Subject: Robot vacuum cleaner for our home range

Hello,

We sell floor-care products and need a robot vacuum cleaner that maps a home with lidar and cleans it unattended, about an hour a day. We plan on 200,000 a year.

It works indoors, on hard floors and short carpet, among grit and pet hair. It must pass under furniture 110 mm off the floor, turn round between chair legs 400 mm apart (soft bristles may touch them), and cross door sills of 15 mm. It travels at 0.3 m/s. It has to feel furniture that it touches with its front half, and stop at stairs. One pass should clean a path at least 140 mm wide, and it should also reach dirt along skirting boards.

Owners carry it between floors, so keep it under 4.5 kg. The dirt bin should hold at least 0.35 litres. Emptying it and clearing hair from the brush must need no tools.

Our range runs on 14.4 V, and this machine may draw 58 W. We want an hour's cleaning at that draw. It must use our existing dock, which supplies 20 V at 1.8 A. The dock has two sprung contacts, 76 mm apart and 60 mm out from its face, which rise to 10 mm above the floor. Its infrared beacon is 60 mm above the floor.

The filter should meet class E11 of EN 1822, the laser class 1 of IEC 60825-1, and the whole machine IEC 60335-2-2.

We assemble in our own plant. Around us are toolmakers, die casters, machine shops, moulders of plastics and rubber, press, spring and wire shops, extruders, foam converters, platers and board assemblers, and the usual traders in motors, bearings, cells and fasteners.

Please send us a design with your reasons.

Regards,
Product management, floor care

The designer's answer:

**What the brief fixes**

I design for 3.8 kg, or 37 N. The hardest drive case is a sill of 15 mm. With half the weight on each 70 mm wheel, the sill's edge lies √(35² − 20²) = 28.7 mm ahead of the axle, so a wheel needs 18.6 N × 0.0287 m = 0.53 N m. At 0.3 m/s it turns at 82 rpm.

**1. A round body that turns about its own middle**

The drive axle crosses the centre of a body 350 wide and 356 long. The bumper's front is the furthest rigid point, 181 from the centre, so the turning circle is 362. A square front would suit corners better. To turn within 400, though, its corners may lie only 200 from the axle's middle. At a width of 350 that leaves √(200² − 175²) = 97 ahead of the axle, where the battery already reaches 104 and the caster 156.

**2. The lidar looks over the roof**

Behind windows in the bumper, the scanner would save height but see only ahead. The height limit allows a turret: the lid is at 80.5, the beam at 85.5 and the cap at 97. Four thin posts carry the fixed cap. A round belt on 56 and 12 mm pulleys turns the head at 300 rpm, which puts the motor beside the head instead of under it.

**3. Wheels that follow the floor**

- **Gearing.** Spur stages of 12:48, 13:54 and 12:49 give 67.8:1. Two equal stages would need a last wheel of about 99 teeth, 79 mm across at module 0.8 and larger than the tyre.
- **Torque.** A brushed 385 motor gives 0.008 N m × 67.8 × 0.7 = 0.38 N m continuously. The driver allows 0.6 N m at peak, against the sill's 0.53.
- **Suspension.** When the belly rides on a sill, fixed wheels would hang in the air. Each gearcase is therefore a swing arm with 27 mm of drop. Its spring pulls with 12.3 N, 45 above the pivot, and the wheel trails the pivot by 58. That presses the wheel down with 12.3 × 45 / 58 = 9.5 N. This is less than the wheel's share of the weight, so on a level floor the arm stays on its upper stop and the body does not bob.
- **Materials.** The arms are glass-filled nylon, because they carry the motor, pivot and axle bearing. Acetal and nylon gears alternate, so no gear runs against its own material.

**4. A roller that floats**

The roller is 158 long and 40 across, with rubber blades and two rows of bristles. Its frame swings on two pins, 6.5 up and 2.3 down, so carpet lifts the brush and not the robot. The motor lies above the chamber. In line with the roller, its 38 mm would run into a wheel. Gearing of 6.07:1 gives 1,300 rpm. A silicone bellows joins the moving frame to the fixed bin well.

A side brush at the front right sweeps to 66 from its axis, 8 past the body's side. Only rubber and bristles reach beyond the bumper.

**5. Air, bin and fan**

Air passes from the brush through the bin and filter, then through the fan to the rear vents, so the fan handles filtered air only. A bin drawn out of the rear would have to pass through the duct behind it. It therefore lifts out from above, under the lid, and its whole top opens as a door. The bought 30 W blower stands on three soft grommets, to keep its vibration out of the duct.

**6. Bumper and stairs**

The bumper floats 4 back and 1.8 aside on two light springs. Its switches work after about 1.5. At 0.3 m/s the remaining 2.5 lasts 8 ms, so the bumper will reach its stop before the robot halts. The stop is the edge of a flat lower strip against the chassis, and it works from any side. The strip's underside is at 18.3, clear of the sill. The bumper's top is level with the lid, at 80.5; if it ended at 77 like the shell's rim, a rail in the 3.5 between would slide over it. The faces of its strikers slant by 20°, so that a move aside presses a lever too. Four downward infrared sensors look for stairs.

**7. Supply and wiring**

Eight 18650 cells give 14.4 V × 5.2 Ah = 75 Wh. The charging pads are 76 apart, centred 60 behind the bumper's front and 8.8 above the floor, where the dock's contacts press on them. The dock's 20 V exceeds the full pack's 16.8 V, and its 36 W charges the pack in 75 / 36 = 2.1 h at best. An infrared window at 61 faces the beacon, and a receiver on the main board's front edge looks out through it, about 45° to either side.

Circuits that would harm each other have different plugs. On the roller's socket, the 8 ohm speaker would take 14.4² / 8 = 26 W against its rating of 0.5 W. Each wheel's lead hangs in a loop, and the roller's lead has slack for the float.

**8. Making it at 200,000 a year**

- **Housings:** injection moulded, with draft of 0.75° on most walls. PC-ABS is used for the chassis, shell and lid, and ABS for the bumper, wheel covers and ducts. Side openings such as vents, throat and pivot holes need slides.
- **Gears:** moulded. Those that turn on steel pins are gated outside their thrust faces.
- **Tyres and side brush arms:** TPE, moulded over their hubs.
- **Bellows and roller sleeve:** pressed in silicone and EPDM. Gaskets are die-cut foam.
- **Metal parts:** stamped phosphor-bronze contacts, headed caster stem and axle, coiled springs.
- **Bought:** motors, blower, ranging head, bearings, pins, pack, filter, sensors, switches and screws.

**9. Assembly**

1. Build the wheel, brush, side brush, lidar, fan and bin modules.
2. Fit sensors, contacts, switches and caster to the chassis.
3. Lower in the brush module and bin well, joined by the bellows. Then fit the wheel modules, whose covers trap the brush's pivot pins.
4. Fit the side drive, fan with duct, exhaust duct, main board and lidar, and plug in the leads.
5. Put in the bin, connect the buttons' lead to the top, close the top and drive twelve screws from below.
6. Push on the bumper and fix its strip with eight screws.
7. Fit the battery, bottom cover and side brush.

**Service.** The bin lifts out by hand. The guard under the roller unlatches, and the roller swings down and out. The caster wheel pulls out of its fork. The battery lies behind the bottom cover: seven screws, after the side brush's one.

**10. Check against the brief**

| Target | Verdict |
|---|---|
| Under 110 mm | Met: 97 |
| Turn within 400 mm | Met: 362 rigid; bristles sweep wider |
| Under 4.5 kg | Met by estimate, 3.8 kg; to be weighed |
| Sill of 15 mm | To be tested, and forwards only, since the chassis has ramps only in front: the strip clears it by 3.3 and torque suffices up to about 4.3 kg, but grip is unproven |
| 0.3 m/s | Not shown under load: it takes 82 rpm, and the motors' free speed gives 9,500 / 67.8 = 140. Their speed when pulling on carpet must be read from their curve |
| Path of 140 mm | Met: 158 |
| Skirting boards | On the right side only: the bristles sweep 8 past the body; pick-up to be tested |
| Bin of 0.35 l | Met in volume: about 0.42 l inside, after filter and door wells. The inlet begins 17 above the bin's floor, so how full it packs is to be tested |
| Emptying and brush cleaning without tools | Met for the bin and the roller, missed for the side brush: it is held by one screw, which must give way to a snap fit on its drive. The catch has still to be worked out; whether it holds when the bristles snag, and lets go before the drive's bush is drawn out of its press fit, is to be tested |
| One hour at 58 W | Met with a new pack: 75 / 58 = 1.3 h. Below 77% of its capacity it falls short; its maker must say after how many cycles |
| 58 W draw | To be tested: the fan leaves 28 W for the rest |
| Feeling furniture | Met for knocks from ahead, between 18 and 80 above the floor; missed from there to 97, where a rail meets only the turret: see below. A knock square from the side moves the bumper back by only about 1.8, and the switches need 1.5 ± 0.5, so with flat strikers one that needs 2.0 would miss it. Their slant adds 1.8 × tan 20° = 0.7 from the move aside, which makes 2.5; to be tested. At most they press a lever by 4.4, and it bottoms at 4.6; if tolerances use up that 0.2, the strikers must be shortened |
| Stairs, docking | Stair sensors, charging contacts, beacon window and receiver are placed; the receiver's frequency must match the dock's beacon; to be tested |
| Filter E11, laser class 1 | Specified for the bought parts, not yet shown: their makers' reports must prove it, the filter's at the fan's flow |
| Mapping; grit and pet hair on hard floors and short carpet | To be tested |
| IEC 60335-2-2, daily use | To be tested |

**Weak spots, all still open**

- The turret has no contact switch, so a rail between the bumper's top and 97 can jam it. This can't stay: the cap and its posts must float on springs and work a switch, with its clearance round the turning head worked out anew.
- A fully dropped wheel is pressed down with only about 3 N by its spring, plus the arm's weight. If that can't drive the robot free, a longer, softer spring must keep more of its pull.
- The wheel meets a 15 mm sill at a steep 55°, so the tread's lugs must hook its edge: friction alone would have to reach tan 55° = 1.4, too much to expect of rubber. If the lugs slip, the wheels must grow.
- The roller has no speed sensor. A jam shows only in its motor's current; if tests show that this misses jams, a speed sensor must be added.
- The brushed motors' life at an hour a day is still to be tested; if it is too short, brushless ones must replace them.

I have still to draw the floating turret and the side brush's snap fit into the model that follows. I won't release it for tooling until both are in, since the brief asks for what each of them does.

design.py (build123d, millimetres) builds the pieces and their assembly, and ends with product, the parts list, where each made piece names the folder of its shop programs. Its other words: bodies: what moves as one, the first standing still; joins: how the copies of a body hold; joints: a tree, each at 0 in the pose drawn; after: joints that move first; holds_by: the pair that keeps a setting, or hand, or load; stops: copies that meet at the end of a range; couples: gears, screws, belts and cables; followers: pushed along until they touch; rolls: how it runs on the floor; springs: their two ends; cables: drawn only; order: each copy with the way it comes from, and how far; show: about six seconds of the product at work; comes_out: pulls right out; along: threaded on before the wire is fixed; bends: pressed aside as the other moves; limbs: a latch, tab or flap that bends as part of its piece; yearly: how many are made in a year; spec: the ratings, loads, sizes and flows of such a product; drives: what moves each axis. Part 1 of 4:

FILE: design.py
"""Round robot vacuum cleaner with a lidar turret. X is to the right, Y forward, Z up; every moulding is drawn with its line of draw along z."""
import math
from functools import cache

from build123d import *


# Skin
BODY_R, PANEL_R, BAND_R, GROOVE_R = 175, 163.6, 168.5, 169.7
BUMPER_AHEAD, BAND_AHEAD = 6, 3.2  # the circles of the bumper and of the rim's front band lie ahead of the body's
BUMPER_R, BELT_FROM = 174.3, 21  # a belt round the bumper reaches BODY_R, from this y on
NOTCH_X, NOTCH_Y, NOTCH_GAP, NOTCH_SLANT = 164.7, 3.6, 9, 29  # where the bumper ends
SEAM_Y, SEAM = 51, 1.4
TURRET = (0, SEAM_Y)
CAP_R, DISC_R, DISC_T, BEZEL_R, BEZEL_IN = 41, 38, 0.5, 50, 43
BUTTONS, BUTTON_D = [(66, 98), (66, 70)], 19
WINDOW, WINDOW_L, WINDOW_W = (0, 129), 50, 18
LIGHTS, LIGHT_D = [(-16.5, WINDOW[1]), (16.5, WINDOW[1])], 6
TUFT_TIP, TUFT_ANGLE, TUFT_L, TUFT_W = (160.7, 137.5), 50, 31, 6.6
HEIGHT, TOP, CROWN_R, SKIN = 97, 80.5, 138, 2.5  # heights
DECK, DECK_TOP, BAND_TOP, RIM_TOP = 73.5, 76.3, 78.5, 77

# Mouldings and screws
DRAFT, WALL, THIN, PLAY = 0.75, 3, 1.8, 0.2
BOSS, PILOT, CLEAR = 6.5, 2.3, 3.2  # for 2.9 thread-forming screws
SMALL_BOSS, SMALL_PILOT, SMALL_CLEAR = 4.8, 1.75, 2.4  # for 2.2 thread-forming screws
FOOT_D, FOOT_SEAT, FOOT_TOP = 10, 24, 26  # a module's foot fits over a boss of the chassis
TIGHT, BOND = 0.06, 0.15  # interference of press fits in plastic; play of a bonded seat that is too large to mould to a press fit

# Chassis and bottom cover
COVER_Z, COVER_TOP, COVER_R = 9, 11.7, 161.5
FLOOR, FLOOR_TOP, CHASSIS_R, CHASSIS_SILL, CHASSIS_TOP, TOWER_TOP = 13.5, 16.5, 167, 34, 66, 44
TOWERS = [(140, -58), (-140, -58), (96, 124.5), (-136, 77.5), (58, 50), (-58, 50), (56, 117), (-56, 117), (124, -100), (72, -143), (-101, -124), (-86, 128)]
COVER_SCREWS = [(24, 54), (-24, 54), (64, 136), (-64, 136), (128, -78), (-137, -78), (0, -149)]
PACK, PACK_Y = (135, 38, 38), 85.5
PACK_ROOF = COVER_TOP + PACK[2] + 0.2
PACK_PLUG, PLUG_SLOT, NICHE, NICHE_TOP, NICHE_WALL = (-76.5, 87.3), (10.2, 11), (-83.6, -66, 72.6, 102), 40, 2.2  # the pack's connector hangs in a niche of its pocket, with room for finger and thumb
RAMP, RAMP_ARC = (162, 17.2), 64  # the chassis' nose rides up on sills of 15: radius at its foot, height at its top; degrees
FLANK_RAMP = (163.6, 15.8)  # the same round the rest of the front half, for sills that are met aslant
CLIFF_SENSORS = [(42.5, 148, -16), (-42.5, 148, 16), (155.3, -4, 90), (-155.3, -4, 90)]  # x, y, heading
WALL_SENSOR, SENSOR_SLOT = (155.3, 21.5, -90), (21, 8.4)
CONTACT_X, CONTACT_Y, CONTACT_W, CONTACT_T, CONTACT_R, CONTACT_Z, CONTACT_SEAT, CONTACT_SCREW = 38, (113, 129, 139.5), 14, 0.5, 1.5, 8.8, 23, 135.5
SPEAKER, SPEAKER_D = (-107, 96), 28
VENT_X, VENT_Z, VENT_H = (50, 96), (46.5, 51.5, 56.5, 61.5, 66.5), 2.4

# Bumper
BUMP, BUMP_ASIDE, BUMPER_Z, STRIP_Z, LIP_Z, BUMPER_BOSS_TOP = 4, 1.8, 20.8, 18.3, 73.2, 31.5  # it floats back and aside by the first two
BUMPER_SCREWS = [(170.6 * math.cos(math.radians(a)), BUMPER_AHEAD + 170.6 * math.sin(math.radians(a))) for a in range(20, 161, 20)]
STRIP_POSTS, STRIP_POST_D, TAB_W = [(155.6, 46), (-155.6, 46)], 4, 7  # on two tabs of the strip, near its ends
TAB_BAY, TAB_ROOF = (151.3, 162.4, 37.5, 50.5), (BUMPER_Z + 0.4, BUMPER_Z + 3.4)  # the chassis' bay over each tab, and the roof's two faces
BUMP_SPRING_X, BUMP_SPRING_Y, BUMP_SPRING_Z, BUMP_SPRING_D, BUMP_SPRING_WIRE = 62, (146, 163), 42, 6, 0.4
BUMP_SWITCH, STRIKER_SLANT = (76, 138, 36), 20  # degrees, so that the bumper's move aside presses a lever too
DOCK_EYE, WALL_EYE = (0, 61, 44, 10), (WALL_SENSOR[1], 42, 18, 9)  # infrared windows: place across, height, length, width

# Long-stroke lever microswitch 12.8 x 6.5 x 5.8 with a sliding contact: above its holes the lever's tip stands free at 10.3, switches at 8.9 +- 0.5 and bottoms at 5.8
SWITCH_L, SWITCH_H, SWITCH_T, SWITCH_HOLES, SWITCH_HINGE, SWITCH_TIP = 12.8, 6.5, 5.8, 6.5, (-5.4, 5.3), 6
SWITCH_TAGS = (-5.08, 0, 5.08)  # common, normally open, normally closed
LEVER_L, LEVER_T, LEVER_FREE, LEVER_TRAVEL = 12, 0.3, 24, 22  # the last two in degrees
SWITCH_PRESSED = 6.4  # by the bumper and by a wheel on their stops: 2.5 past the switching point

# Wheel modules; places in a gearcase are forward and up from the axle
WHEEL_R, WHEEL_W, TRACK, HUB_R, CASE_X = 35, 20, 235, 30, 129
CASE_D, CASE_GAP = 13.2, 2.4  # depth to the lid, and the gears' distance from the outer face
GEAR_PIN, PIN_L, LONG_PIN_L, PIN_Z, PIN_GRIP = 2, 14, 18, 1, 0.04  # the gears' knurled pins stand in blind holes at both ends
PIN_BOSS, PIN_BOSS_D, LEAD_IN, RIM_DEPTH = 5, 4.6, 0.5, 3  # a pin's boss rises into its gear; a lid's rim finds the case before the pins find the lid
HUB_TOP = CASE_D - 0.6
WHEEL_GEARS = [(0.5, 12, 48), (0.6, 13, 54), (0.8, 12, 49)]  # module, pinion, wheel
WHEEL_MOTOR, PIVOT, PIVOT_D, DROP = (52, 7), (58, -13), 4, 26
CASE_SCREWS = [(13.6, 21.9), (47, -10), (-24.5, 0)]
SPRING_PEG, SPRING_EYE_Y, SPRING_X, SPRING_D, SPRING_WIRE, ARM_STOP = (44, 32), -34.7, 137, 7, 0.8, 25
HOOD_X, HOOD_Y, HOOD_TOP, BAY_X, BAY_Y, BAY_TOP, HOOD_WALL = (103, 149.5), (-40.5, 70), 73.4, 80.5, 26, 59.8, 2.3
HOOD_FEET = [(128, -44.5), (95, 74), (76.5, 47)]
MOTOR_D, MOTOR_L, MOTOR_SHAFT, MOTOR_HOLES = 27.7, 37.8, 2.3, 16  # 385 can motor
MOTOR_SEAT, KNURL_GRIP = 1.5, 0.08  # under the heads of its screws; interference of a pinion on a knurled shaft

# Brush module; places in its gearcase are rearward and up from the roller
ROLLER_Y, ROLLER_R, ROLLER_L, TUBE_D, TUBE_WALL, SLEEVE_R, BLADE_TWIST = -20, 20, 158, 22, 4, 13, 40
SLEEVE_BORE = TUBE_D - 0.6  # stretched on to the tube
ROOTS, ROOT_PITCH, ROOT_D = 14, 11, 2.5  # the tufts of a bristle row, stapled through the sleeve into the tube
DRIVE_BEARING, STUB_BEARING, DRIVE_BEARING_Z = (12, 18, 4), (5, 8, 2.5), 1.2  # 6701 and MR85, on the socket gear
STUB_Z = HUB_TOP - PLAY  # the stub's shoulder stands back from its bearing, so that the lid closes without loading the two
CHAMBER_R, CHAMBER_X, CHAMBER_Z, CHAMBER_WALL = 24, 85, 6, 2.2
FLOAT_Y, FLOAT_Z, FLOAT_PIN = 33, 21.5, 3
FLOAT, SINK, SKID_Z = 7, 2.5, 1  # degrees up and down from a level floor; the module's weight bends the blades until its skids touch
THROAT_W, THROAT_H, THROAT_Z, THROAT_TOP = 58, 18, 45, 60
COLLAR, BEAD, FOLD = 1, 2.6, 10  # the bellows' collars, their beads and its fold reach so far out from the throat
ROLLER_GEARS, IDLER_TEETH, ROLLER_MOTOR = [(0.6, 12, 42), (0.8, 15, 26)], 24, (-18, 35)
ROLLER_EARS, ROLLER_CASE_SCREWS = [(19, 21), (-30, 2)], [(-26.1, 21.5), (10, 13)]
LATCHES, LATCH_W = [(58, -1), (-58, -1), (40, 1), (-40, 1)], 8  # x, and behind or ahead of the roller
BRUSH_HOLE = (-102.2, 96, -52, 12)
END_CAP = (CHAMBER_X, 91.5, 14)  # from x, to x, width

# Side brush
SIDE_BRUSH, SIDE_TRAIN, SIDE_GEARS = (116.5, 88.2), 149, [(0.5, 12, 58), (0.5, 12, 59)]
SIDE_FEET, SIDE_LID, BUSH_Z, SIDE_HUB_Z = [(135, 77.5), (83.5, 85.5), (76.4, 120.5)], 28, 12.6, 3.6
SIDE_MOTOR_D, SIDE_MOTOR_FLATS, SIDE_MOTOR_L, MOTOR_CLIP_W = 24.2, 18.3, 30.8, 9  # 280 can motor, clipped by its flats

# Caster
CASTER, TRAIL, CASTER_R, CASTER_W, FORK_R, FORK_Z, SOCKET_Z, STEM_D, STEM_BOSS = (0, 135), 7, 11, 14, 21.3, 24, 30, 5, 50
THRUST_R = 3.4  # the fork bears on a narrow land; land and stem run in silicone grease
AXLE_D, AXLE_END_D, AXLE_L, AXLE_THROAT = 3, 2.4, 20, 1.8  # the axle's ends snap into the fork from below

# Lidar
LIDAR_Z, LIDAR_R, LIDAR_BEARING_Z, BELT_Z, HEAD_Z, SCAN_Z = 61, 38, 56.5, 67.7, 74, 85.5
LIDAR_FEET = [(33, 78), (-33, 78), (41, 36), (-41, 36)]
DRUM_D, PULLEY_D, BELT_D, BELT_SPAN, BELT_ANGLE = 56, 12, 1.5, 47.4, -62  # pulleys at the cord's middle; their path of 212 stretches the belt by 2%, or 0.8 N
PULLEY_W, PULLEY_GROOVE = 5, 3
LIDAR_MOTOR_D, LIDAR_MOTOR_L = 24.4, 12.3  # 300 can motor
EYES = [(-11, 7), (10, 10)]  # laser and lens: x, diameter
HEAD_SCREWS = [(18, -9), (-18, -9), (0, -20)]
CAGE_SCREWS, CAGE_CUP, CAGE_SEAT = [(-54, SEAM_Y - 11), (54, SEAM_Y - 11)], 8, 74.4  # under the lid: the cups' diameter and floor

# Top
HINGE_X, HINGE_Y, HINGE_Z, HINGE_W, HINGE_PIN, NECK_R, LID_OPEN = 84, 59, 75, 16, 2.5, (9.6, 13.9), 95
HINGE_PIN_L, HINGE_FOOT, HINGE_BRIDGE, LID_STOP = HINGE_W + 6, 28, 0.35, 0.6  # the last two stand under the front panel
PANEL_SCREWS, CUP_Z = [(side * x, y) for side in (1, -1) for x, y in ((HINGE_X - 15, 55.3), (HINGE_X + 15, 55.3), (44, 148))], 70  # two pairs flank the hinges
LID_MAGNET, MAGNET_D, MAGNET_T, MAGNET_GAP = (0, -143), 6, 2, 1  # across this gap they hold with 3 N
SCOOP_W, KEY_PLAY, KEY_FLANGE = 32, 0.3, (21.4, 1.1)  # finger scoop behind the lid; a button's play, and its flange
KEY_BOARD, KEY_BOARD_Z, KEY_SCREWS, KEY_TRAVEL, BOARD_T = (52, 82, 62, 107), 66, [(57, 84), (77, 66)], 0.25, 1.6
MAIN_BOARD, MAIN_BOARD_Z, MAIN_SCREWS = (-80, 68, 92, 160), 56, [(22, 114), (-22, 114), (52, 134), (-52, 134)]
DOCK_RECEIVER = (DOCK_EYE[0], 156)  # on the main board, behind the bumper's front window

# Bin, duct and fan
WELL, WELL_CORNER, WELL_FRONT_CORNER, WELL_WALL, WELL_FEET = (-46, 104, -133, -59), 22, 6, 3, [(111, -102), (110, -61.2), (-53, -68)]
BIN, BIN_TOP, BIN_WALL, SEAL_GAP = (-44, 95, -131.75, -60.25), 73, 2, 2  # the foam of 3 is squeezed to the gap
BIN_GATE, BIN_GATE_D = ((BIN[0] + BIN[1]) / 2, (BIN[2] + BIN[3]) / 2), 4
PORT, FILTER, FILTER_T, FILTER_RIM, MESH_T = (14, 46, 56, 32), (23, 46, 80, 42), 12, 4.5, 0.3  # outlet and filter: x, z, length, height
BIN_LATCH_Y, BIN_LATCH_W, BIN_CATCH_Z, BIN_BARB, BIN_LATCH_TURN = -91, 16, 68, 2, 2.4
BIN_SWITCH, BIN_SWITCH_PRESSED = (104.6, -72.5, 21), 7.2  # by the seated bin: 1.7 past the switching point
DOOR_Z, DOOR_AXIS, DOOR_KNUCKLE, DOOR_PIN, DOOR_PIN_L = BIN_TOP + 1, (97.6, 75), 2.3, 2, 8  # the bin's top is its door: underside, and the hinge's x and z
DOOR_LUGS, DOOR_LUG_W, DOOR_EAR_W, DOOR_GASKET_T = [(-72, -1), (-107, 1)], 3, 4, 1.5  # y of each lug, and the side on which the door's ear lies
HASP_Y, HASP_W, HASP_TIP, HASP_BARB, HASP_BARB_W, HASP_CATCH_Z, HASP_TURN = -88, 16, 54, 1.2, 8, 57.5, 5
DUCT = [(52, -138.2), (-36, -138.2), (-54, -122), (-58, -82), (-76, -56), (-104, -56), (-122, -76), (-110, -103), (-70, -143), (-34, -159), (14, -162), (52, -152.5)]
DUCT_R, DUCT_WALL, DUCT_Z, DUCT_LOW, DUCT_HIGH, DUCT_STEP = 5, 2.2, 17.5, 42.3, 69, -21
DUCT_FEET = [(56, -146), (-84, -134.8), (-128, -61)]
FAN, FAN_Z, FAN_INLET, IMPELLER_D, FAN_BOLTS = (-91, -85), 45, 24, 60, 22
FAN_OUTLET, FAN_H, FAN_WALL = (16, 39, -38), 19, 1.5  # the outlet's sides and its end, from the fan's axis
GROMMET_BORE, GROMMET_HOLE, GROMMET_D, GROMMET_PANEL, GROMMET_FLANGE = 4, 6, 8, 2, 2.2  # the fan stands in three damping grommets
GROMMET_SUNK, FAN_SHOULDER, FAN_SCREW_L = 2, 6, 5.5  # depth of their seats in the duct's roof; their screws' shoulder, which limits the squeeze, and thread
EXHAUST, EXHAUST_Y, EXHAUST_COLLAR, EXHAUST_GAP = (-96.2, -48.8, 44.8, 68.6), -133.8, 5, 0.4  # its room at the muffler: x, z; its collar's depth; its gap to the rear wall

# Sockets on the main board: x, y, heading, series, pins. Leads that would do harm in each other's sockets differ in series or pins
PITCH, PACK_PITCH = {"XH": 2.5, "EH": 2.5, "PH": 2, "ZH": 1.5, "PicoBlade": 1.25}, 3  # JST XH, EH, PH and ZH; Molex PicoBlade
CORE_D = {"XH": 1.2, "EH": 1.2, "PH": 1.2, "ZH": 1, "PicoBlade": 1}  # over the insulation, as each series' contacts take it
PACK_SOCKET = (-70, 101)  # Micro-Fit, three poles, entered from behind
SOCKETS = {"left wheel": (-55, 96.5, 0, "PH", 6), "left drop": (-42, 96.5, 0, "PH", 2), "roller": (-33, 96.6, 0, "EH", 2), "fan": (-22, 96.5, 0, "XH", 4),
           "lidar": (-7, 96.5, 0, "ZH", 6), "lidar motor": (6, 97, 0, "ZH", 2), "bin": (16, 96.5, 0, "PH", 2), "right drop": (26, 96.5, 0, "PH", 2), "right wheel": (39, 96.5, 0, "PH", 6),
           "speaker": (-75.5, 107, 90, "PicoBlade", 2), "left cliff": (-75.5, 117, 90, "PH", 4), "left bump": (-75.5, 128, 90, "PH", 2), "dock": (-64.5, 137, 0, "EH", 3),
           "front left cliff": (-28, 151, 0, "PH", 4), "front right cliff": (28, 151, 0, "PH", 4), "right bump": (63, 139, 0, "PH", 2), "side brush": (63.8, 128, 90, "EH", 2),
           "wall": (41, 127, 0, "PH", 4), "right cliff": (41, 119, 0, "PH", 4), "buttons": (41, 108, 0, "PH", 4)}
KEY_SOCKET = (74.5, 84)  # on the button board, entered from the right


# Places that follow from the sizes
def polar(at, r, angle):
    return at[0] + r * math.cos(math.radians(angle)), at[1] + r * math.sin(math.radians(angle))


def heading(a, b):
    return math.degrees(math.atan2(b[1] - a[1], b[0] - a[0]))


def swung(point, about, angle):
    return polar(about, math.dist(point, about), heading(about, point) + angle)


def between(a, ra, b, rb):
    """The point at ra from a and rb from b, to the left of the line from a to b."""
    d = math.dist(a, b)
    return polar(a, ra, heading(a, b) + math.degrees(math.acos((ra * ra + d * d - rb * rb) / (2 * ra * d))))


def centres(module, pinion, wheel):
    return module * (pinion + wheel) / 2


def phases(places, meshes, first=0):
    """The turn of each gear of a train, from the output on, at which its teeth stand in the gaps of the one before."""
    turns = [first]
    for a, b, (za, zb) in zip(places, places[1:], meshes):
        line = heading(a, b)
        turns.append(line + 180 + 180 / zb + (line - turns[-1]) * za / zb)
    return turns


def both_sides(points):
    return [(side * x, y) for side in (1, -1) for x, y in points]


def slant(rise):
    return rise * math.tan(math.radians(DRAFT))


ORIGIN = (0, 0)
WHEEL_GEAR_2 = polar(ORIGIN, centres(*WHEEL_GEARS[2]), -5)
WHEEL_GEAR_1 = between(WHEEL_GEAR_2, centres(*WHEEL_GEARS[1]), WHEEL_MOTOR, centres(*WHEEL_GEARS[0]))
WHEEL_TRAIN = [ORIGIN, WHEEL_GEAR_2, WHEEL_GEAR_1, WHEEL_MOTOR]
WHEEL_MESHES = [(wheel, pinion) for _, pinion, wheel in WHEEL_GEARS[::-1]]
WHEEL_MOTOR_TURN = heading(WHEEL_MOTOR, WHEEL_GEAR_1) + 90
DROP_PEG = swung((44, FLOOR_TOP + 2 - WHEEL_R), PIVOT, -DROP)  # lands on the chassis at full drop
MOTOR_DROPPED = swung(WHEEL_MOTOR, PIVOT, DROP)
DROP_SWITCH = (93.5, MOTOR_DROPPED[0] - MOTOR_D / 2 - SWITCH_PRESSED, WHEEL_R + MOTOR_DROPPED[1] - SWITCH_T / 2)
ROLLER_GEAR = polar(ROLLER_MOTOR, centres(*ROLLER_GEARS[0]), -30)
ROLLER_IDLER = between(ORIGIN, centres(ROLLER_GEARS[1][0], IDLER_TEETH, ROLLER_GEARS[1][2]), ROLLER_GEAR, centres(*ROLLER_GEARS[1][:2], IDLER_TEETH))
ROLLER_TRAIN = [ORIGIN, ROLLER_IDLER, ROLLER_GEAR, ROLLER_MOTOR]
ROLLER_MESHES = [(ROLLER_GEARS[1][2], IDLER_TEETH), (IDLER_TEETH, ROLLER_GEARS[1][1]), ROLLER_GEARS[0][:0:-1]]
ROLLER_MOTOR_TURN = heading(ROLLER_MOTOR, ROLLER_GEAR) + 90
ROLLER_RAISED = swung((ROLLER_Y, ROLLER_R), (FLOAT_Y, FLOAT_Z), -FLOAT)
SIDE_GEAR = polar(SIDE_BRUSH, centres(*SIDE_GEARS[1]), SIDE_TRAIN)
SIDE_MOTOR = polar(SIDE_GEAR, centres(*SIDE_GEARS[0]), SIDE_TRAIN)
SIDE_MESHES = [(wheel, pinion) for _, pinion, wheel in SIDE_GEARS[::-1]]
TUFT_END = swung((TUFT_TIP[0] - SIDE_BRUSH[0], TUFT_TIP[1] - SIDE_BRUSH[1]), ORIGIN, -TUFT_ANGLE)  # along and across its arm
LIDAR_MOTOR = polar(TURRET, BELT_SPAN, BELT_ANGLE)
LIDAR_OUTLINE = [(TURRET, LIDAR_R), (LIDAR_MOTOR, 14.5)]
FAN_FEET, FAN_THREAD = [polar(ORIGIN, FAN_BOLTS, a) for a in (30, 150, 270)], (DUCT_LOW - FAN_Z, 3.6)
FAN_SCREWS = [(FAN[0] + x, FAN[1] + y) for x, y in FAN_FEET]
GROMMET_Z = DUCT_LOW - GROMMET_SUNK
UNDER = TOP - SKIN
BIN_FLOOR = FLOOR_TOP + BIN_WALL
BIN_SWITCH_TURN = LEVER_FREE - math.degrees(math.asin((BIN_SWITCH_PRESSED - SWITCH_HINGE[1] - LEVER_T / 2) / LEVER_L))
FLOAT_HEEL = swung((BRUSH_HOLE[3] + 1, FLOOR_TOP), (FLOAT_Y, FLOAT_Z), -SINK)  # lands on the chassis when the brush has sunk
ENCODER_TURN = -50  # its socket lies near the arm's pivot, where the lead moves least
SWITCH_HOLE_PAIRS = [(z, (side * (x + SWITCH_HOLES / 2), y), (side * (x - SWITCH_HOLES / 2), y)) for x, y, z in (BUMP_SWITCH, DROP_SWITCH) for side in (1, -1)]  # height, peg, screw
SWITCH_HOLE_PAIRS.append((BIN_SWITCH[2], *[polar(BIN_SWITCH, SWITCH_HOLES / 2, a) for a in (90, -90)]))
ACROSS, AHEAD = Plane.YZ, Plane((0, 0, 0), (-1, 0, 0), (0, 1, 0))  # sketch planes for features along X and along Y


# Sketches and features that the pieces share
def rect(x0, x1, y0, y1, r=0):
    with BuildSketch() as sketch:
        with Locations(((x0 + x1) / 2, (y0 + y1) / 2)):
            RectangleRounded(abs(x1 - x0), abs(y1 - y0), r) if r else Rectangle(abs(x1 - x0), abs(y1 - y0))
    return sketch.sketch


def rects(length, width, places, r=0):
    """Rectangles at (x, y) or (x, y, heading)."""
    with BuildSketch() as sketch:
        with Locations(*[Location(p[:2], p[2] if len(p) > 2 else 0) for p in places]):
            RectangleRounded(length, width, r) if r else Rectangle(length, width)
    return sketch.sketch


def slots(length, width, places, angle=0):
    with BuildSketch() as sketch:
        with Locations(*places):
            SlotOverall(length, width, rotation=angle)
    return sketch.sketch


def discs(d, places=(ORIGIN,), bore=0):
    with BuildSketch() as sketch:
        with Locations(*places):
            Circle(d / 2)
            if bore:
                Circle(bore / 2, mode=Mode.SUBTRACT)
    return sketch.sketch


def outline(*points, r=0):
    """A closed outline; an entry of two points is an arc through the first to the second."""
    edges, at = [], points[0]
    for to in (*points[1:], points[0]):
        if isinstance(to[0], tuple):
            edges.append(Edge.make_three_point_arc(at, *to))
            at = to[1]
        elif math.dist(to, at) > 1e-6:
            edges.append(Edge.make_line(at, to))
            at = to
    with BuildSketch() as sketch:
        add(Face(Wire(edges)))
        if r:
            fillet(sketch.vertices(), r)
    return sketch.sketch


def hull_arcs(circles):
    """Of a band drawn anticlockwise round circles (centre, radius): each circle, and the angles between which the band lies on it."""
    normals = [heading(a, b) - math.degrees(math.acos((ra - rb) / math.dist(a, b))) for (a, ra), (b, rb) in zip(circles, circles[1:] + circles[:1])]
    return [(at, r, start, start + (end - start) % 360) for (at, r), start, end in zip(circles, normals[-1:] + normals, normals)]


def hull(circles, grow=0):
    points = []
    for at, r, start, end in hull_arcs(circles):
        points += [polar(at, r + grow, start), (polar(at, r + grow, (start + end) / 2), polar(at, r + grow, end))]
    return outline(*points)


def teeth(module, count, shift=0):
    """Spur gear, 20 degrees, with a tenth of the module off each tooth for backlash."""
    pitch, pressure = module * count / 2, math.radians(20)
    base, root, tip = pitch * math.cos(pressure), pitch - (1.25 - shift) * module, pitch + (1 + shift) * module
    involute = lambda r: math.tan(a := math.acos(min(base / r, 1))) - a
    half = lambda r: math.degrees((math.pi / 2 + 2 * shift * math.tan(pressure) - 0.1) / count + involute(pitch) - involute(r))
    foot = max(root, base)
    middle, points = (foot + tip) / 2, []
    for k in range(count):
        on = lambda r, side: polar(ORIGIN, r, 360 * k / count + side * half(r))
        points += [on(root, -1), on(foot, -1), (on(middle, -1), on(tip, -1)), on(tip, 1), (on(middle, 1), on(foot, 1)), on(root, 1)]
    return outline(*points)


def drafted(sketch, z0, z1, lean=DRAFT, on=Plane.XY):
    """The sketch at z0, drawn to z1 and narrowing on the way."""
    solids = []
    for face in sketch.faces():
        solid = Solid.extrude(face.translate((0, 0, z0)), (0, 0, z1 - z0))
        if lean:
            walls = [f for f in solid.faces() if abs(f.normal_at().Z) < 0.01]
            solid = solid.draft(walls, Plane((0, 0, z0), z_dir=(0, 0, z1 - z0)), lean)
        solids.append(solid.transform_shape(on.reverse_transform))
    return solids


def pad(sketch, z0, z1, lean=DRAFT, on=Plane.XY):
    add(drafted(sketch, z0, z1, lean, on))


def pocket(sketch, z0, z1, lean=DRAFT, on=Plane.XY):
    add(drafted(sketch, z0, z1, lean, on), mode=Mode.SUBTRACT)


def plate(sketch, z0, z1, on=Plane.XY):
    pad(sketch, z0, z1, 0, on)


def pierce(sketch, z0, z1, on=Plane.XY):
    pocket(sketch, z0, z1, 0, on)


def holes(d, places, z0, z1):
    pierce(discs(d, places), z0, z1)


def pilots(d, places, mouth, end):
    """Cored holes for thread-forming screws, which have their size half way."""
    pocket(discs(d + slant(abs(end - mouth)), places), mouth, end)


def side_holes(cores):
    """Holes across the line of draw, given by the way that their cores draw."""
    add([core for fingers in cores.values() for core in fingers], mode=Mode.SUBTRACT)


def spin(*points, at=ORIGIN, start=0, arc=360, mode=Mode.ADD):
    """Revolves an outline of (radius, z) about the upright through at."""
    plane = Plane((*at, 0), polar(ORIGIN, 1, start), polar(ORIGIN, 1, start - 90))
    revolve(plane * outline(*points), Axis((*at, 0), (0, 0, 1)), arc, mode=mode)


def seat(d, mouth, bottom, at=ORIGIN):
    """A bore that grips over its last 3 mm; before that it tapers, as a lead-in."""
    land = bottom + math.copysign(3, mouth - bottom)
    pocket(discs(d, [at]), land, mouth, -1.2)
    holes(d, [at], land, bottom)


def feet(places, top=FOOT_TOP, bottom=FLOOR_TOP):
    """Hollow feet that locate a module on the chassis' bosses."""
    pad(discs(FOOT_D, places), bottom, top)
    pocket(discs(BOSS + 2 * PLAY, places), bottom, top - FOOT_TOP + FOOT_SEAT)
    holes(CLEAR, places, bottom, top)


def blade(section, width, z0, z1, at=ORIGIN, way=0):
    """An upright rib with a section of (distance along the way, z); it has its width at z0 and thins toward z1."""
    side = Plane((*at, 0), polar(ORIGIN, 1, way), polar(ORIGIN, 1, way - 90))
    return drafted(outline(*section), -width, width, 0, side)[0] & drafted(rects(4 * BODY_R, width, [(*at, way)]), z0, z1)[0]


def mirrored(piece, about=Plane.XY):
    with BuildPart() as other:
        add(piece)
        mirror(about=about, mode=Mode.REPLACE)
    return other.part


# Body
def notch_line(side, behind, inboard=0):
    """Two points on the slanted line where the bumper ends, or where the rear wall begins."""
    inner = (NOTCH_X, NOTCH_Y - behind)
    return [(side * x, y) for x, y in (polar(inner, -inboard, -NOTCH_SLANT), polar(inner, 16, -NOTCH_SLANT))]


def wheel_holes():
    corners = [(105.5, -38), (146.7, -38), (146.7, 64), (127.5, 64), (127.5, 38), (105.5, 38)]
    return [outline(*[(side * x, y) for x, y in corners], r=2) for side in (1, -1)]


def contact_holes():
    return rects(CONTACT_W + 1, CONTACT_Y[1] - CONTACT_Y[0] + 1.5, both_sides([(CONTACT_X, (CONTACT_Y[0] + CONTACT_Y[1]) / 2)]), 1)


def sound_holes():
    return discs(3, [SPEAKER, *[polar(SPEAKER, 4.8, a) for a in range(0, 360, 60)], *[polar(SPEAKER, 9.6, a) for a in range(0, 360, 30)]])


def switch_posts(z, peg, screw):
    """A microswitch is located by a peg and held by a screw."""
    pad(discs(4.4, [peg, screw]), FLOOR_TOP, z)
    plate(discs(1.92, [peg]), z, z + 3)
    pilots(1.4, [screw], z, z - 5)


def post_windows():
    """The springs draw each post of the bumper into a V, which centres it; behind that the window is wider than the bumper's float, so nothing guides or wedges it."""
    r, free = STRIP_POST_D / 2, BUMP_ASIDE + PLAY / 2
    return [hull([((x, y), r), ((x, y - BUMP + BUMP_ASIDE - PLAY), r + free)]) for x, y in STRIP_POSTS]


def make_chassis():
    low_bosses = both_sides(HOOD_FEET) + WELL_FEET + DUCT_FEET
    contact_bosses = both_sides([(CONTACT_X, CONTACT_SCREW)])
    rear = notch_line(1, NOTCH_GAP)[1][1]
    with BuildPart() as chassis:
        plate(discs(2 * CHASSIS_R), FLOOR, FLOOR_TOP)
        with BuildSketch(Plane.XY.offset(FLOOR)):  # flange under the shell's rear wall
            Circle(BODY_R)
            add(rect(-BODY_R, BODY_R, rear, BODY_R), mode=Mode.SUBTRACT)
        extrude(amount=WALL)
        pad(discs(2 * CHASSIS_R, bore=2 * (CHASSIS_R - WALL)), FLOOR_TOP, CHASSIS_TOP)
        nose, (foot, crest) = {"start": 90 - RAMP_ARC / 2, "arc": RAMP_ARC}, RAMP
        spin((foot - 1.2, FLOOR_TOP), (CHASSIS_R - 2.5, FLOOR_TOP), (CHASSIS_R - 2.5, FLOOR_TOP + 2.8), **nose)
        spin((foot, FLOOR), (CHASSIS_R + 0.1, FLOOR), (CHASSIS_R + 0.1, crest), **nose, mode=Mode.SUBTRACT)
        spin((FLANK_RAMP[0], FLOOR), (CHASSIS_R + 0.1, FLOOR), (CHASSIS_R + 0.1, FLANK_RAMP[1]), start=2, arc=176, mode=Mode.SUBTRACT)
        for notch in (rect(-32, 32, 150, BODY_R), *[rect(s * 53, s * 88, 130, BODY_R) for s in (1, -1)], *[rect(s * 130, s * BODY_R, 8, 110) for s in (1, -1)],
                      rect(-VENT_X[1] - 3.5, 8 - VENT_X[0], -BODY_R, -120)):  # for the bumper's fingers, the sensors, the leads and the exhaust
            pocket(notch, CHASSIS_TOP, CHASSIS_SILL)
        # bays, open below, for the tabs of the bumper's strip
        (x0, x1, y0, y1), (under, roof) = TAB_BAY, TAB_ROOF
        for s in (1, -1):
            pocket(rect(s * x0, s * BODY_R, y0 - 1.5, y1 + 1.5), CHASSIS_TOP, roof)
            pad(rect(s * (x0 - 1.6), s * BODY_R, y0 - 2, y1 + 2) & discs(2 * CHASSIS_R - 1), FLOOR_TOP, roof)
            plate(rect(s * x0, s * x1, y0 + 0.4, y1 - 0.4), under, roof)
            pocket(rect(s * x0, s * BODY_R, y0, y1), FLOOR, under)
        for window in post_windows():
            pierce(window, under, roof)
        # battery pocket and caster socket, open below
        pad(rects(PACK[0] + 1.4 + 2 * WALL, PACK[1] + 1.4 + 2 * WALL, [(0, PACK_Y)], 5), FLOOR_TOP, PACK_ROOF + WALL)
        pad(rect(*[edge + way * NICHE_WALL for edge, way in zip(NICHE, (-1, -1, -1, 1))], 3), FLOOR_TOP, NICHE_TOP)
        pocket(rects(PACK[0] + 1.4, PACK[1] + 1.4, [(0, PACK_Y)], 2.5), FLOOR, PACK_ROOF)
        pocket(rect(*NICHE, 1), FLOOR, NICHE_TOP - NICHE_WALL)
        pierce(rects(*PLUG_SLOT, [PACK_PLUG]), NICHE_TOP - NICHE_WALL, NICHE_TOP)  # panel cut-out of the Micro-Fit connector
        pad(discs(2 * (FORK_R + 1.2 + WALL), [CASTER]), FLOOR_TOP, SOCKET_Z + WALL)
        pocket(discs(2 * (FORK_R + 1.2), [CASTER]), FLOOR, SOCKET_Z)
        pad(discs(STEM_D + 5, [CASTER]), SOCKET_Z + WALL, STEM_BOSS)
        pocket(discs(STEM_D + PLAY, [CASTER]), SOCKET_Z, STEM_BOSS, -0.55)
        # ribs round the brush chamber and under the lidar
        for rib in ((-72, 72, 14.5, 16.3), (98.5, 100.3, -52, 16), (-0.9, 0.9, 15, PACK_Y - 21), (-41.9, -40.1, 15, PACK_Y - 21), (40.1, 41.9, 15, PACK_Y - 21),
                    (-68, 68, 44.1, 45.9), (-134, -102, 76, 77.8), (119, 138, -91, -89.2), (-162, -151, -35, -33.2), (151, 162, -35, -33.2)):
            pad(rect(*rib), FLOOR_TOP, FLOOR_TOP + 12)
        # towers for the shell's screws
        pad(discs(11.4, TOWERS), FLOOR_TOP, TOWER_TOP)
        ties = [heading(ORIGIN, p) for p in TOWERS if math.hypot(*p) > 158]
        pad(rects(4, 9, [(*polar(ORIGIN, CHASSIS_R - WALL - 0.5, a), a) for a in ties]), FLOOR_TOP, TOWER_TOP - 1)
        pocket(discs(7.6, TOWERS), FLOOR, TOWER_TOP - WALL)
        holes(CLEAR, TOWERS, FLOOR, TOWER_TOP)
        # bosses and cored columns
        for places, top in ((low_bosses + COVER_SCREWS, FOOT_SEAT), (SIDE_FEET, SIDE_LID - 2), (contact_bosses, CONTACT_SEAT)):
            pad(discs(BOSS, places), FLOOR_TOP, top)
            pilots(PILOT, places, top, FLOOR)
        for places, top in ((MAIN_SCREWS, MAIN_BOARD_Z), (LIDAR_FEET[2:], LIDAR_Z)):
            pad(discs(BOSS + 1, places), FLOOR_TOP, top)
            pocket(discs(4.2, places), FLOOR, top - 10)
            pilots(PILOT, places, top, top - 10)
        pad(rects(1.8, 4, [(x, 102) for x in (-58, -26, 16, 52)]), PACK_ROOF + WALL, MAIN_BOARD_Z)  # props behind the board's sockets
        pad(discs(BOSS, LIDAR_FEET[:2]), PACK_ROOF + WALL, LIDAR_Z)
        pilots(PILOT, LIDAR_FEET[:2], LIDAR_Z, PACK_ROOF + 1.2)
        for switch in SWITCH_HOLE_PAIRS:
            switch_posts(*switch)
        for edge, way in zip(BIN[:2], (-1, 1)):  # lugs that locate the bin's foot at its switch
            pad(rects(1.9, 2, [(edge + way * (1.05 - slant(BIN_TOP - FLOOR_TOP)), BIN_SWITCH[1] - 5)]), FLOOR_TOP, FLOOR_TOP + 4)
        holes(2 * BIN_GATE_D, [BIN_GATE], FLOOR_TOP - 0.8, FLOOR_TOP)  # clears the stub of the bin's sprue
        # seats for the bumper springs, with flared cheeks that lead their free ends in
        back, cheek = BUMP_SPRING_Y[0], BUMP_SPRING_D / 2 + PLAY
        for x in (BUMP_SPRING_X, -BUMP_SPRING_X):
            corners = [(cheek + 2, -2.6), (cheek + 2.8, 4), (cheek + 1, 4), (cheek, 0.3), (-cheek, 0.3), (-cheek - 1, 4), (-cheek - 2.8, 4), (-cheek - 2, -2.6)]
            pad(outline(*[(x + u, back + v) for u, v in corners]), FLOOR_TOP, BUMP_SPRING_Z + 4)
            pad(rect(x - 1, x + 1, back - 1, back + 4), FLOOR_TOP, BUMP_SPRING_Z - BUMP_SPRING_D / 2 - 2 * PLAY)
            pad(rects(2, 4, [(x + math.copysign(cheek + 1.8, x), back + 4.4)]), FLOOR_TOP, CHASSIS_SILL - 0.5)
        # saddles for the wheel pivots and for the brush module's pins
        pivot_z = WHEEL_R + PIVOT[1]
        pad(rects(3, 9, both_sides([(106.2, PIVOT[0])])), FLOOR_TOP, pivot_z + 1)
        pierce(slots(PIVOT_D + 6, PIVOT_D + 0.1, [(PIVOT[0], pivot_z + 3)], 90), -BODY_R + 66, -104, ACROSS)
        pierce(slots(PIVOT_D + 6, PIVOT_D + 0.1, [(PIVOT[0], pivot_z + 3)], 90), 104, BODY_R - 66, ACROSS)
        pad(rects(HOOD_WALL, FLOAT_PIN, both_sides([(BAY_X + HOOD_WALL / 2, FLOAT_Y)])), FLOOR_TOP, FLOAT_Z - FLOAT_PIN / 2 - 0.05)
        for y, ends, top in ((PIVOT[0], [(77.5, 79.7), (150.3, 155)], pivot_z + 2), (FLOAT_Y, [(73.5, 75.7), (84.3, 86.3)], FLOAT_Z + 1.4)):  # ribs that keep those pins from walking
            for x0, x1 in ends:
                pad(rects(x1 - x0, 3, both_sides([((x0 + x1) / 2, y)])), FLOOR_TOP, top)
        # speaker seat
        plate(discs(SPEAKER_D + 3.6, [SPEAKER], SPEAKER_D - 4), FLOOR_TOP, FLOOR_TOP + 1)
        plate(discs(SPEAKER_D + 3.6, [SPEAKER], SPEAKER_D + PLAY), FLOOR_TOP + 1, FLOOR_TOP + 2.8)
        # openings in the floor
        for opening in (*wheel_holes(), rect(*BRUSH_HOLE, 3), contact_holes(), discs(SPEAKER_D - 5, [SPEAKER]), discs(14.4, [SIDE_BRUSH]), discs(PIN_BOSS_D + 0.6, [SIDE_GEAR]),
                        rects(*SENSOR_SLOT, [*CLIFF_SENSORS, WALL_SENSOR])):
            pierce(opening, FLOOR, FLOOR_TOP)
    return chassis.part


def make_bottom_cover():
    with BuildPart() as cover:
        spin((0, COVER_Z), (COVER_R - 5, COVER_Z), (COVER_R, FLOOR - 0.6), (COVER_R, FLOOR), (COVER_R - 2.6, FLOOR), (COVER_R - 5.8, COVER_TOP), (0, COVER_TOP))
        for rib in (*[(-x, x, y - 0.7, y + 0.7) for x, y in ((100, -64), (104, -92), (84, -120), (98, 24), (98, 44))], *[(x - 0.7, x + 0.7, -132, -56) for x in (-70, -24, 24, 70)],
                    *[(x - 0.7, x + 0.7, 16, 62) for x in (-80, -40, 0, 40, 80)]):
            plate(rect(*rib), COVER_TOP, FLOOR)
        plate(discs(FOOT_D, COVER_SCREWS), COVER_TOP, FLOOR)
        plate(discs(SPEAKER_D - 1, [SPEAKER], SPEAKER_D - 4), COVER_TOP, FLOOR)
        holes(6.2, COVER_SCREWS, COVER_Z, COVER_TOP + 0.2)
        holes(CLEAR, COVER_SCREWS, COVER_Z, FLOOR)
        eyes = [rects(SENSOR_SLOT[0] + 2, SENSOR_SLOT[1] + 0.6, CLIFF_SENSORS[:2], 1), rects(SENSOR_SLOT[0] + 2, 2 * SENSOR_SLOT[1] + 0.6, [(x * 159.5 / abs(x), y, a) for x, y, a in CLIFF_SENSORS[2:]], 1),
                rects(SENSOR_SLOT[0] + 2, 2 * SENSOR_SLOT[1] + 0.6, [(159.5, *WALL_SENSOR[1:])], 1)]
        for opening in (*wheel_holes(), rect(*BRUSH_HOLE, 3), contact_holes(), sound_holes(), discs(2 * FORK_R + 2.4, [CASTER]), discs(17, [SIDE_BRUSH]), *eyes):
            pocket(opening, FLOOR, COVER_Z)
    return cover.part


def well_outline(grow=0, box=WELL):
    x0, x1, y0, y1 = box
    with BuildSketch() as sketch:
        add(rect(x0 - grow, x1 + grow, y0 - grow, y1 + grow))
        fillet(sketch.vertices().group_by(Axis.Y)[0], WELL_CORNER + grow)
        fillet(sketch.vertices().group_by(Axis.Y)[-1], WELL_FRONT_CORNER + grow)
    return sketch.sketch


def vent_cores():
    """Exhaust slots, at the left of the rear wall."""
    return drafted(slots(VENT_X[1] - VENT_X[0], VENT_H + 0.8, [(sum(VENT_X) / 2, z) for z in VENT_Z]), -BODY_R, -138, on=AHEAD)


def make_upper_shell(vents=True):
    band_in, hinges = NOTCH_X - 0.1, both_sides([(HINGE_X, HINGE_Y)])
    with BuildPart() as shell:
        # deck with the rim's inner band
        spin((0, DECK), (BAND_R, DECK), (BAND_R, DECK + 1.2), ((BAND_R - 1.2, BAND_TOP - 0.9), (band_in + 0.1, BAND_TOP)), (band_in, DECK_TOP), (0, DECK_TOP))
        shelf_r = GROOVE_R - BUMP_ASIDE - PLAY
        plate(discs(2 * shelf_r, [(0, BAND_AHEAD)]) & rect(-BODY_R, BODY_R, 0, BODY_R), DECK, DECK + 1.2)
        pierce(rect(-BODY_R, BODY_R, -2, 36) - discs(2 * shelf_r - PLAY, [(0, BAND_AHEAD)]), DECK, TOP)  # room for the bumper's ends to float inward
        # rear wall with the outer band
        top_r = BODY_R - slant(DECK - FLOOR_TOP)
        spin((BODY_R, FLOOR_TOP), (top_r, DECK - 1), ((top_r - 1.2, RIM_TOP - 1.1), (GROOVE_R + 0.3, RIM_TOP)), (GROOVE_R, DECK + 1.2), (BAND_R - 2, DECK + 1.2), (BAND_R - 2, DECK),
             (GROOVE_R, DECK), (top_r - WALL, DECK - 2), (BODY_R - WALL, FLOOR_TOP), start=182, arc=176)
        for side in (1, -1):
            front, back = notch_line(side, 0), notch_line(side, NOTCH_GAP)
            pierce(outline(*front, *back[::-1]), DECK, TOP)
            pierce(outline(*notch_line(side, 0, 1), *notch_line(side, NOTCH_GAP, 1)[::-1]), DECK_TOP, TOP)  # right through the inner band
            pocket(outline((front[0][0], 9), (front[1][0], 9), *back[::-1]), DECK, FLOOR)
        # bosses for the chassis' screws, cored from above
        pad(discs(BOSS + 1, TOWERS), DECK, TOWER_TOP)
        pocket(discs(4.2, TOWERS), DECK_TOP, TOWER_TOP + 13)
        pilots(PILOT, TOWERS, TOWER_TOP, TOWER_TOP + 13)
        # hinge seats
        pad(rects(HINGE_PIN_L + 3.6, 7, hinges, 1.5), DECK, DECK - 2.2)
        slot, bays = HINGE_FOOT + 3.8, [(x, y - (HINGE_FOOT - 3.8) / 2) for x, y in hinges]
        pad(rects(HINGE_W + 5, slot + 4.4, bays, 2), DECK, DECK - 5)
        pocket(rects(HINGE_W + 0.7, slot, bays), DECK_TOP, DECK - 5)
        for x, y in hinges:
            pierce(slots(HINGE_PIN + 4, HINGE_PIN + 0.1, [(y, HINGE_Z + 2)], 90), x - HINGE_PIN_L / 2 - PLAY, x + HINGE_PIN_L / 2 + PLAY, ACROSS)
        # cups for the bosses of the front panel, and seats for the turret
        pad(discs(BOSS + 4, PANEL_SCREWS), DECK, CUP_Z - 2)
        pocket(discs(BOSS + 2 * PLAY, PANEL_SCREWS), DECK_TOP, CUP_Z)
        holes(CLEAR, PANEL_SCREWS, CUP_Z - 2, CUP_Z)
        plate(discs(CAGE_CUP + 4, CAGE_SCREWS), DECK, CAGE_SEAT - 2)
        pad(discs(SMALL_BOSS + 0.3, CAGE_SCREWS), DECK, CUP_Z - 2)
        holes(CAGE_CUP + PLAY, CAGE_SCREWS, CAGE_SEAT, DECK_TOP)
        pilots(SMALL_PILOT, CAGE_SCREWS, CAGE_SEAT, CUP_Z - 2)
        pad(discs(SMALL_BOSS, KEY_SCREWS), DECK, KEY_BOARD_Z + BOARD_T)
        pilots(SMALL_PILOT, KEY_SCREWS, KEY_BOARD_Z + BOARD_T, DECK + 1)
        # the lid's magnet, and recesses
        plate(discs(MAGNET_D + 4, [LID_MAGNET]), DECK, DECK - 0.6)
        holes(MAGNET_D + 0.1, [LID_MAGNET], DECK - 0.6, DECK_TOP - MAGNET_GAP)
        pocket(rect(-SCOOP_W / 2, SCOOP_W / 2, -BAND_R - 0.2, 4.5 - PANEL_R), TOP, DECK_TOP - 1.2)  # a nail gets under the lid here
        holes(KEY_FLANGE[0] + 0.6, BUTTONS, DECK_TOP - 0.3, DECK_TOP)  # the buttons' flanges stop on these floors
        # stop over the floating brush, and ribs
        pad(rects(2.4, 10, [(48, ROLLER_RAISED[0])]), DECK, ROLLER_RAISED[1] + CHAMBER_R)
        for rib in ((-44, 100, -53.5, -52), (-100, -98.5, 76, 122), (98.5, 100, 76, 122), (-78, 50, 113, 114.5),
                    (112, 113.5, -112, -46), (110, 138, -79.5, -78), (8, 66, -143.5, -142), (-136, -56, -47.5, -46)):
            pad(rect(*rib), DECK, DECK - 3.5)
        # finger cup at the bin's latch, which catches under its floor
        pad(rect(WELL[1] + 0.3, WELL[1] + 13.8, BIN_LATCH_Y - 9, BIN_LATCH_Y + 9), DECK, BIN_CATCH_Z)
        pocket(rect(WELL[1] - 1, WELL[1] + 12, BIN_LATCH_Y - 7, BIN_LATCH_Y + 7), DECK_TOP, BIN_CATCH_Z + THIN)
        for opening in (well_outline(slant(DECK - FLOOR_TOP) - 0.6), hull(LIDAR_OUTLINE, -5), discs(4.4, BUTTONS), discs(4.8, LIGHTS)):
            pierce(opening, DECK, DECK_TOP)
        if vents:
            add(vent_cores(), mode=Mode.SUBTRACT)
    return shell.part


@cache
def top_skin():
    """The crowned disc from which the front panel and the lid are cut."""
    edge, half = DECK_TOP + SKIN, (CROWN_R + PANEL_R) / 2
    sag = 0.28 * (TOP - edge)
    with BuildPart() as skin:
        spin((0, TOP), (CROWN_R, TOP), ((half, TOP - sag), (PANEL_R - 0.8, edge)), ((PANEL_R - 0.25, edge - 0.3), (PANEL_R, edge - 0.9)), (PANEL_R, DECK_TOP), (PANEL_R - 2, DECK_TOP),
             ((half, UNDER - sag), (CROWN_R, UNDER)), (0, UNDER))
        holes(2 * BEZEL_R + 0.8, [TURRET], DECK, TOP)
    return skin.part


def make_front_panel():
    with BuildPart() as panel:
        add(top_skin())
        pierce(rect(-BODY_R, BODY_R, -BODY_R, SEAM_Y + SEAM / 2), DECK, TOP)
        plate(rects(42, 13, both_sides([(HINGE_X + 1, SEAM_Y + SEAM / 2 + 6.5)])), UNDER, UNDER - HINGE_BRIDGE)  # thicker between the screws at each hinge
        holes(KEY_FLANGE[0] + 0.6, BUTTONS, DECK, UNDER)
        pad(discs(BOSS, PANEL_SCREWS), UNDER + 0.2, CUP_Z)
        pilots(PILOT, PANEL_SCREWS, CUP_Z, UNDER + 0.05)
        for x in (HINGE_X, -HINGE_X):  # pads that keep the hinge pins in their seats, and pads near the screws that stop the open lid
            plate(rects(2, 4, [(x + side * (HINGE_W / 2 + 1.6), HINGE_Y) for side in (1, -1)]), UNDER, DECK_TOP)
            plate(rects(3, 1.5, [(x + side * (HINGE_W / 2 - 1.5), SEAM_Y + SEAM / 2 + 0.75) for side in (1, -1)]), UNDER, UNDER - LID_STOP)
        plate(rects(1.3, 26, both_sides([(36, 114), (86, 92)])), UNDER, DECK_TOP)
        holes(BUTTON_D + 0.7, BUTTONS, DECK, TOP)
        pierce(slots(WINDOW_L + 0.4, WINDOW_W + 0.4, [WINDOW]), DECK, TOP)
    return panel.part

def make_lid():
    foot_y = HINGE_Y - 19
    with BuildPart() as lid:
        add(top_skin())
        pierce(rect(-BODY_R, BODY_R, SEAM_Y - SEAM / 2, BODY_R), DECK, TOP)
        seam = lid.faces().filter_by(Axis.Y).group_by(Axis.Y)[-1].edges()
        chamfer([edge for edge in seam if edge.length > 10 and not lid.part.is_inside(edge @ 0.5 + Vector(0, -0.3, -0.3))], 0.8)  # its lower edge swings past the front panel
        for rib in ((-126, 126, -30.6, -29.4), (-60.6, -59.4, -118, 30), (119.4, 120.6, -56, 30), (-120.6, -119.4, -56, 30), (59.4, 60.6, -52, 30)):
            plate(rect(*rib), UNDER, DECK_TOP + 0.3)
        for x in (HINGE_X, -HINGE_X):  # fences that locate the hinge arms for welding
            plate(rects(1.2, 14, [(x - HINGE_W / 2 - 0.65, foot_y), (x + HINGE_W / 2 + 0.65, foot_y)]), UNDER, DECK_TOP + 0.5)
        plate(discs(MAGNET_D + 3, [LID_MAGNET]), UNDER + 0.2, DECK_TOP)
        holes(MAGNET_D + 0.1, [LID_MAGNET], DECK_TOP, DECK_TOP + MAGNET_T)
    return lid.part


def make_hinge_arm():
    """A gooseneck that carries the lid clear of the front panel; its spoke meets the panel's pads when the lid is open."""
    inner, outer = NECK_R
    under, corner, half = UNDER - HINGE_Z, (SEAM_Y + SEAM / 2 - HINGE_Y, UNDER - LID_STOP - HINGE_Z), (outer - inner) / 2
    spoke = heading(ORIGIN, corner) + math.degrees(math.asin(half / math.hypot(*corner))) + LID_OPEN
    with BuildPart() as arm:
        with BuildSketch() as side:
            add(discs(2 * outer, bore=2 * inner))
            add(outline(ORIGIN, polar(ORIGIN, 30, spoke), (-30, -30), (-30, under), (-half, under)), mode=Mode.INTERSECT)
            add(rects(outer - 0.4, 2 * half, [(*polar(ORIGIN, outer / 2 - 0.2, spoke), spoke)]))
            Circle(2.5)
            add(outline((-HINGE_FOOT, under), (-HINGE_FOOT, under - 1.4), (1 - outer, under - 5.4), (-inner - 0.6, under - 3), (-inner - 0.6, under)))  # foot
        pad(side.sketch, -HINGE_W / 2, HINGE_W / 2, 0.55)
        pocket(discs(HINGE_PIN + 0.1), -HINGE_W / 2, HINGE_W / 2, -0.55)
    return arm.part


def make_turret_cage():
    """Its apron, under the lid, covers the hatch through which the lidar's belt is changed."""
    rim, dish = HEIGHT - 6, DECK_TOP + 2.2
    with BuildPart() as cage:
        spin((0, HEIGHT - 2.8), (CAP_R - 3.4, HEIGHT - 2.8), (CAP_R - 2.3, HEIGHT - 4), (CAP_R - 2.2, rim), (BEZEL_IN - 2.6, DECK_TOP), (BEZEL_R, DECK_TOP), (BEZEL_R - 0.1, TOP - 0.2), (BEZEL_R - 1, TOP - 0.2),
             ((BEZEL_IN + 3, dish + 0.5), (BEZEL_IN - 0.2, dish)), (CAP_R, rim - 0.3), (CAP_R - 0.1, HEIGHT - 2.6), ((CAP_R - 0.8, HEIGHT - 0.8), (DISC_R + 0.5, HEIGHT)),
             (DISC_R + 0.15, HEIGHT), (DISC_R + 0.15, HEIGHT - DISC_T), (0, HEIGHT - DISC_T), at=TURRET)
        with BuildSketch() as windows:  # between four posts, thin so that the laser sweeps past them
            add(discs(2 * BEZEL_IN, [TURRET], CAP_R))
            add(rects(2 * BEZEL_R, 2.6, [(*TURRET, 45), (*TURRET, -45)]), mode=Mode.SUBTRACT)
        pocket(windows.sketch, DECK_TOP, rim - 0.3, 1)
        pad(rects(5.6, 2.5, [(*polar(TURRET, CAP_R - 3, a), a) for a in range(45, 360, 90)]), HEIGHT - 2.8, DECK_TOP)  # webs behind the posts take a knock to the deck
        with BuildSketch() as apron:
            add(hull([(CAGE_SCREWS[0], CAGE_CUP / 2 + 0.5), LIDAR_OUTLINE[1], (CAGE_SCREWS[1], CAGE_CUP / 2 + 0.5)]))
            add(discs(2 * BEZEL_R - 4, [TURRET]), mode=Mode.SUBTRACT)
        plate(apron.sketch, DECK_TOP, UNDER - PLAY)
        plate(discs(CAGE_CUP, CAGE_SCREWS), DECK_TOP, CAGE_SEAT)
        holes(4.8, CAGE_SCREWS, CAGE_SEAT + 1.4, UNDER)
        holes(SMALL_CLEAR, CAGE_SCREWS, CAGE_SEAT, UNDER)
    return cage.part


def make_trim_disc():
    with BuildPart() as disc:
        Cylinder(DISC_R, DISC_T, align=(Align.CENTER, Align.CENTER, Align.MIN))
    return disc.part


def make_button():
    """Its origin is the middle of its top; the stem stands on the switch."""
    r, stem = BUTTON_D / 2, KEY_BOARD_Z + BOARD_T + 5 - TOP
    flange, top, under = KEY_FLANGE[0] / 2, -SKIN - KEY_PLAY, -SKIN - KEY_PLAY - KEY_FLANGE[1]
    with BuildPart() as button:
        spin((0, -0.5), ((r / 2, -0.38), (r - 0.6, 0)), (r - 0.05, -0.4), (r, top), (flange, top), (flange, under), (r - 1.5, under), (r - 1.6, -SKIN), (2, -SKIN), (1.9, stem), (0, stem))
    return button.part


def make_status_window():
    with BuildPart() as window:
        plate(slots(WINDOW_L + 4, WINDOW_W + 4, [WINDOW]), DECK_TOP, UNDER - 0.1)
        plate(slots(WINDOW_L, WINDOW_W, [WINDOW]), UNDER - 0.1, TOP - 0.3)
        chamfer(window.edges().group_by(Axis.Z)[-1], 0.4)
        pierce(slots(WINDOW_L - 4, WINDOW_W - 4, [WINDOW]), DECK_TOP, UNDER - 0.3)
        holes(LIGHT_D + 0.1, LIGHTS, DECK_TOP, TOP)
    return window.part


def make_light_guide():
    foot = MAIN_BOARD_Z + BOARD_T + 2.5
    with BuildPart() as guide:
        spin((0, foot), (1.8, foot), (2.1, DECK_TOP), (LIGHT_D / 2 + 1, DECK_TOP), (LIGHT_D / 2 + 1, UNDER - 0.3), (LIGHT_D / 2, UNDER - 0.3), (LIGHT_D / 2, TOP - 0.3), (LIGHT_D / 2 - 1, TOP - 0.3), (0, UNDER))
    return guide.part


# Bumper
def bumper_wall(z):
    """Outer radius of the bumper's wall."""
    return BUMPER_R - slant(z - BUMPER_Z)


def bumper_ends(z0, z1, lean=0):
    for side in (1, -1):
        inner, outer = notch_line(side, 0)
        inner = (inner[0] - side * 8, inner[1] + 8 * math.tan(math.radians(NOTCH_SLANT)))
        pocket(outline(inner, outer, (outer[0], -30), (inner[0], -30)), z0, z1, lean)


def eye_cores(grow=0):
    """The two infrared windows: ahead for the dock's beacon, at the right for the wall sensor."""
    ahead = drafted(slots(DOCK_EYE[2] + grow, DOCK_EYE[3] + grow, [DOCK_EYE[:2]]), BODY_R - 3, BODY_R + BUMPER_AHEAD + 1, on=AHEAD)
    return ahead + drafted(slots(WALL_EYE[2] + grow, WALL_EYE[3] + grow, [WALL_EYE[:2]]), BODY_R + 1, BODY_R - 7, on=ACROSS)


BUMPER_INSIDE = [(160, LIP_Z - 1.6), (bumper_wall(DECK - 1) - WALL, LIP_Z - 2.9), (BUMPER_R - WALL, BUMPER_Z)]


def horseshoe(*section, tail=14):
    """Sweeps a section round the bumper's half circle, and straight on behind it."""
    spin(*section, at=(0, BUMPER_AHEAD), arc=180)
    for side in (1, -1):
        extrude(Plane((0, BUMPER_AHEAD, 0), (side, 0, 0), (0, -side, 0)) * outline(*section), tail, dir=(0, -1, 0))
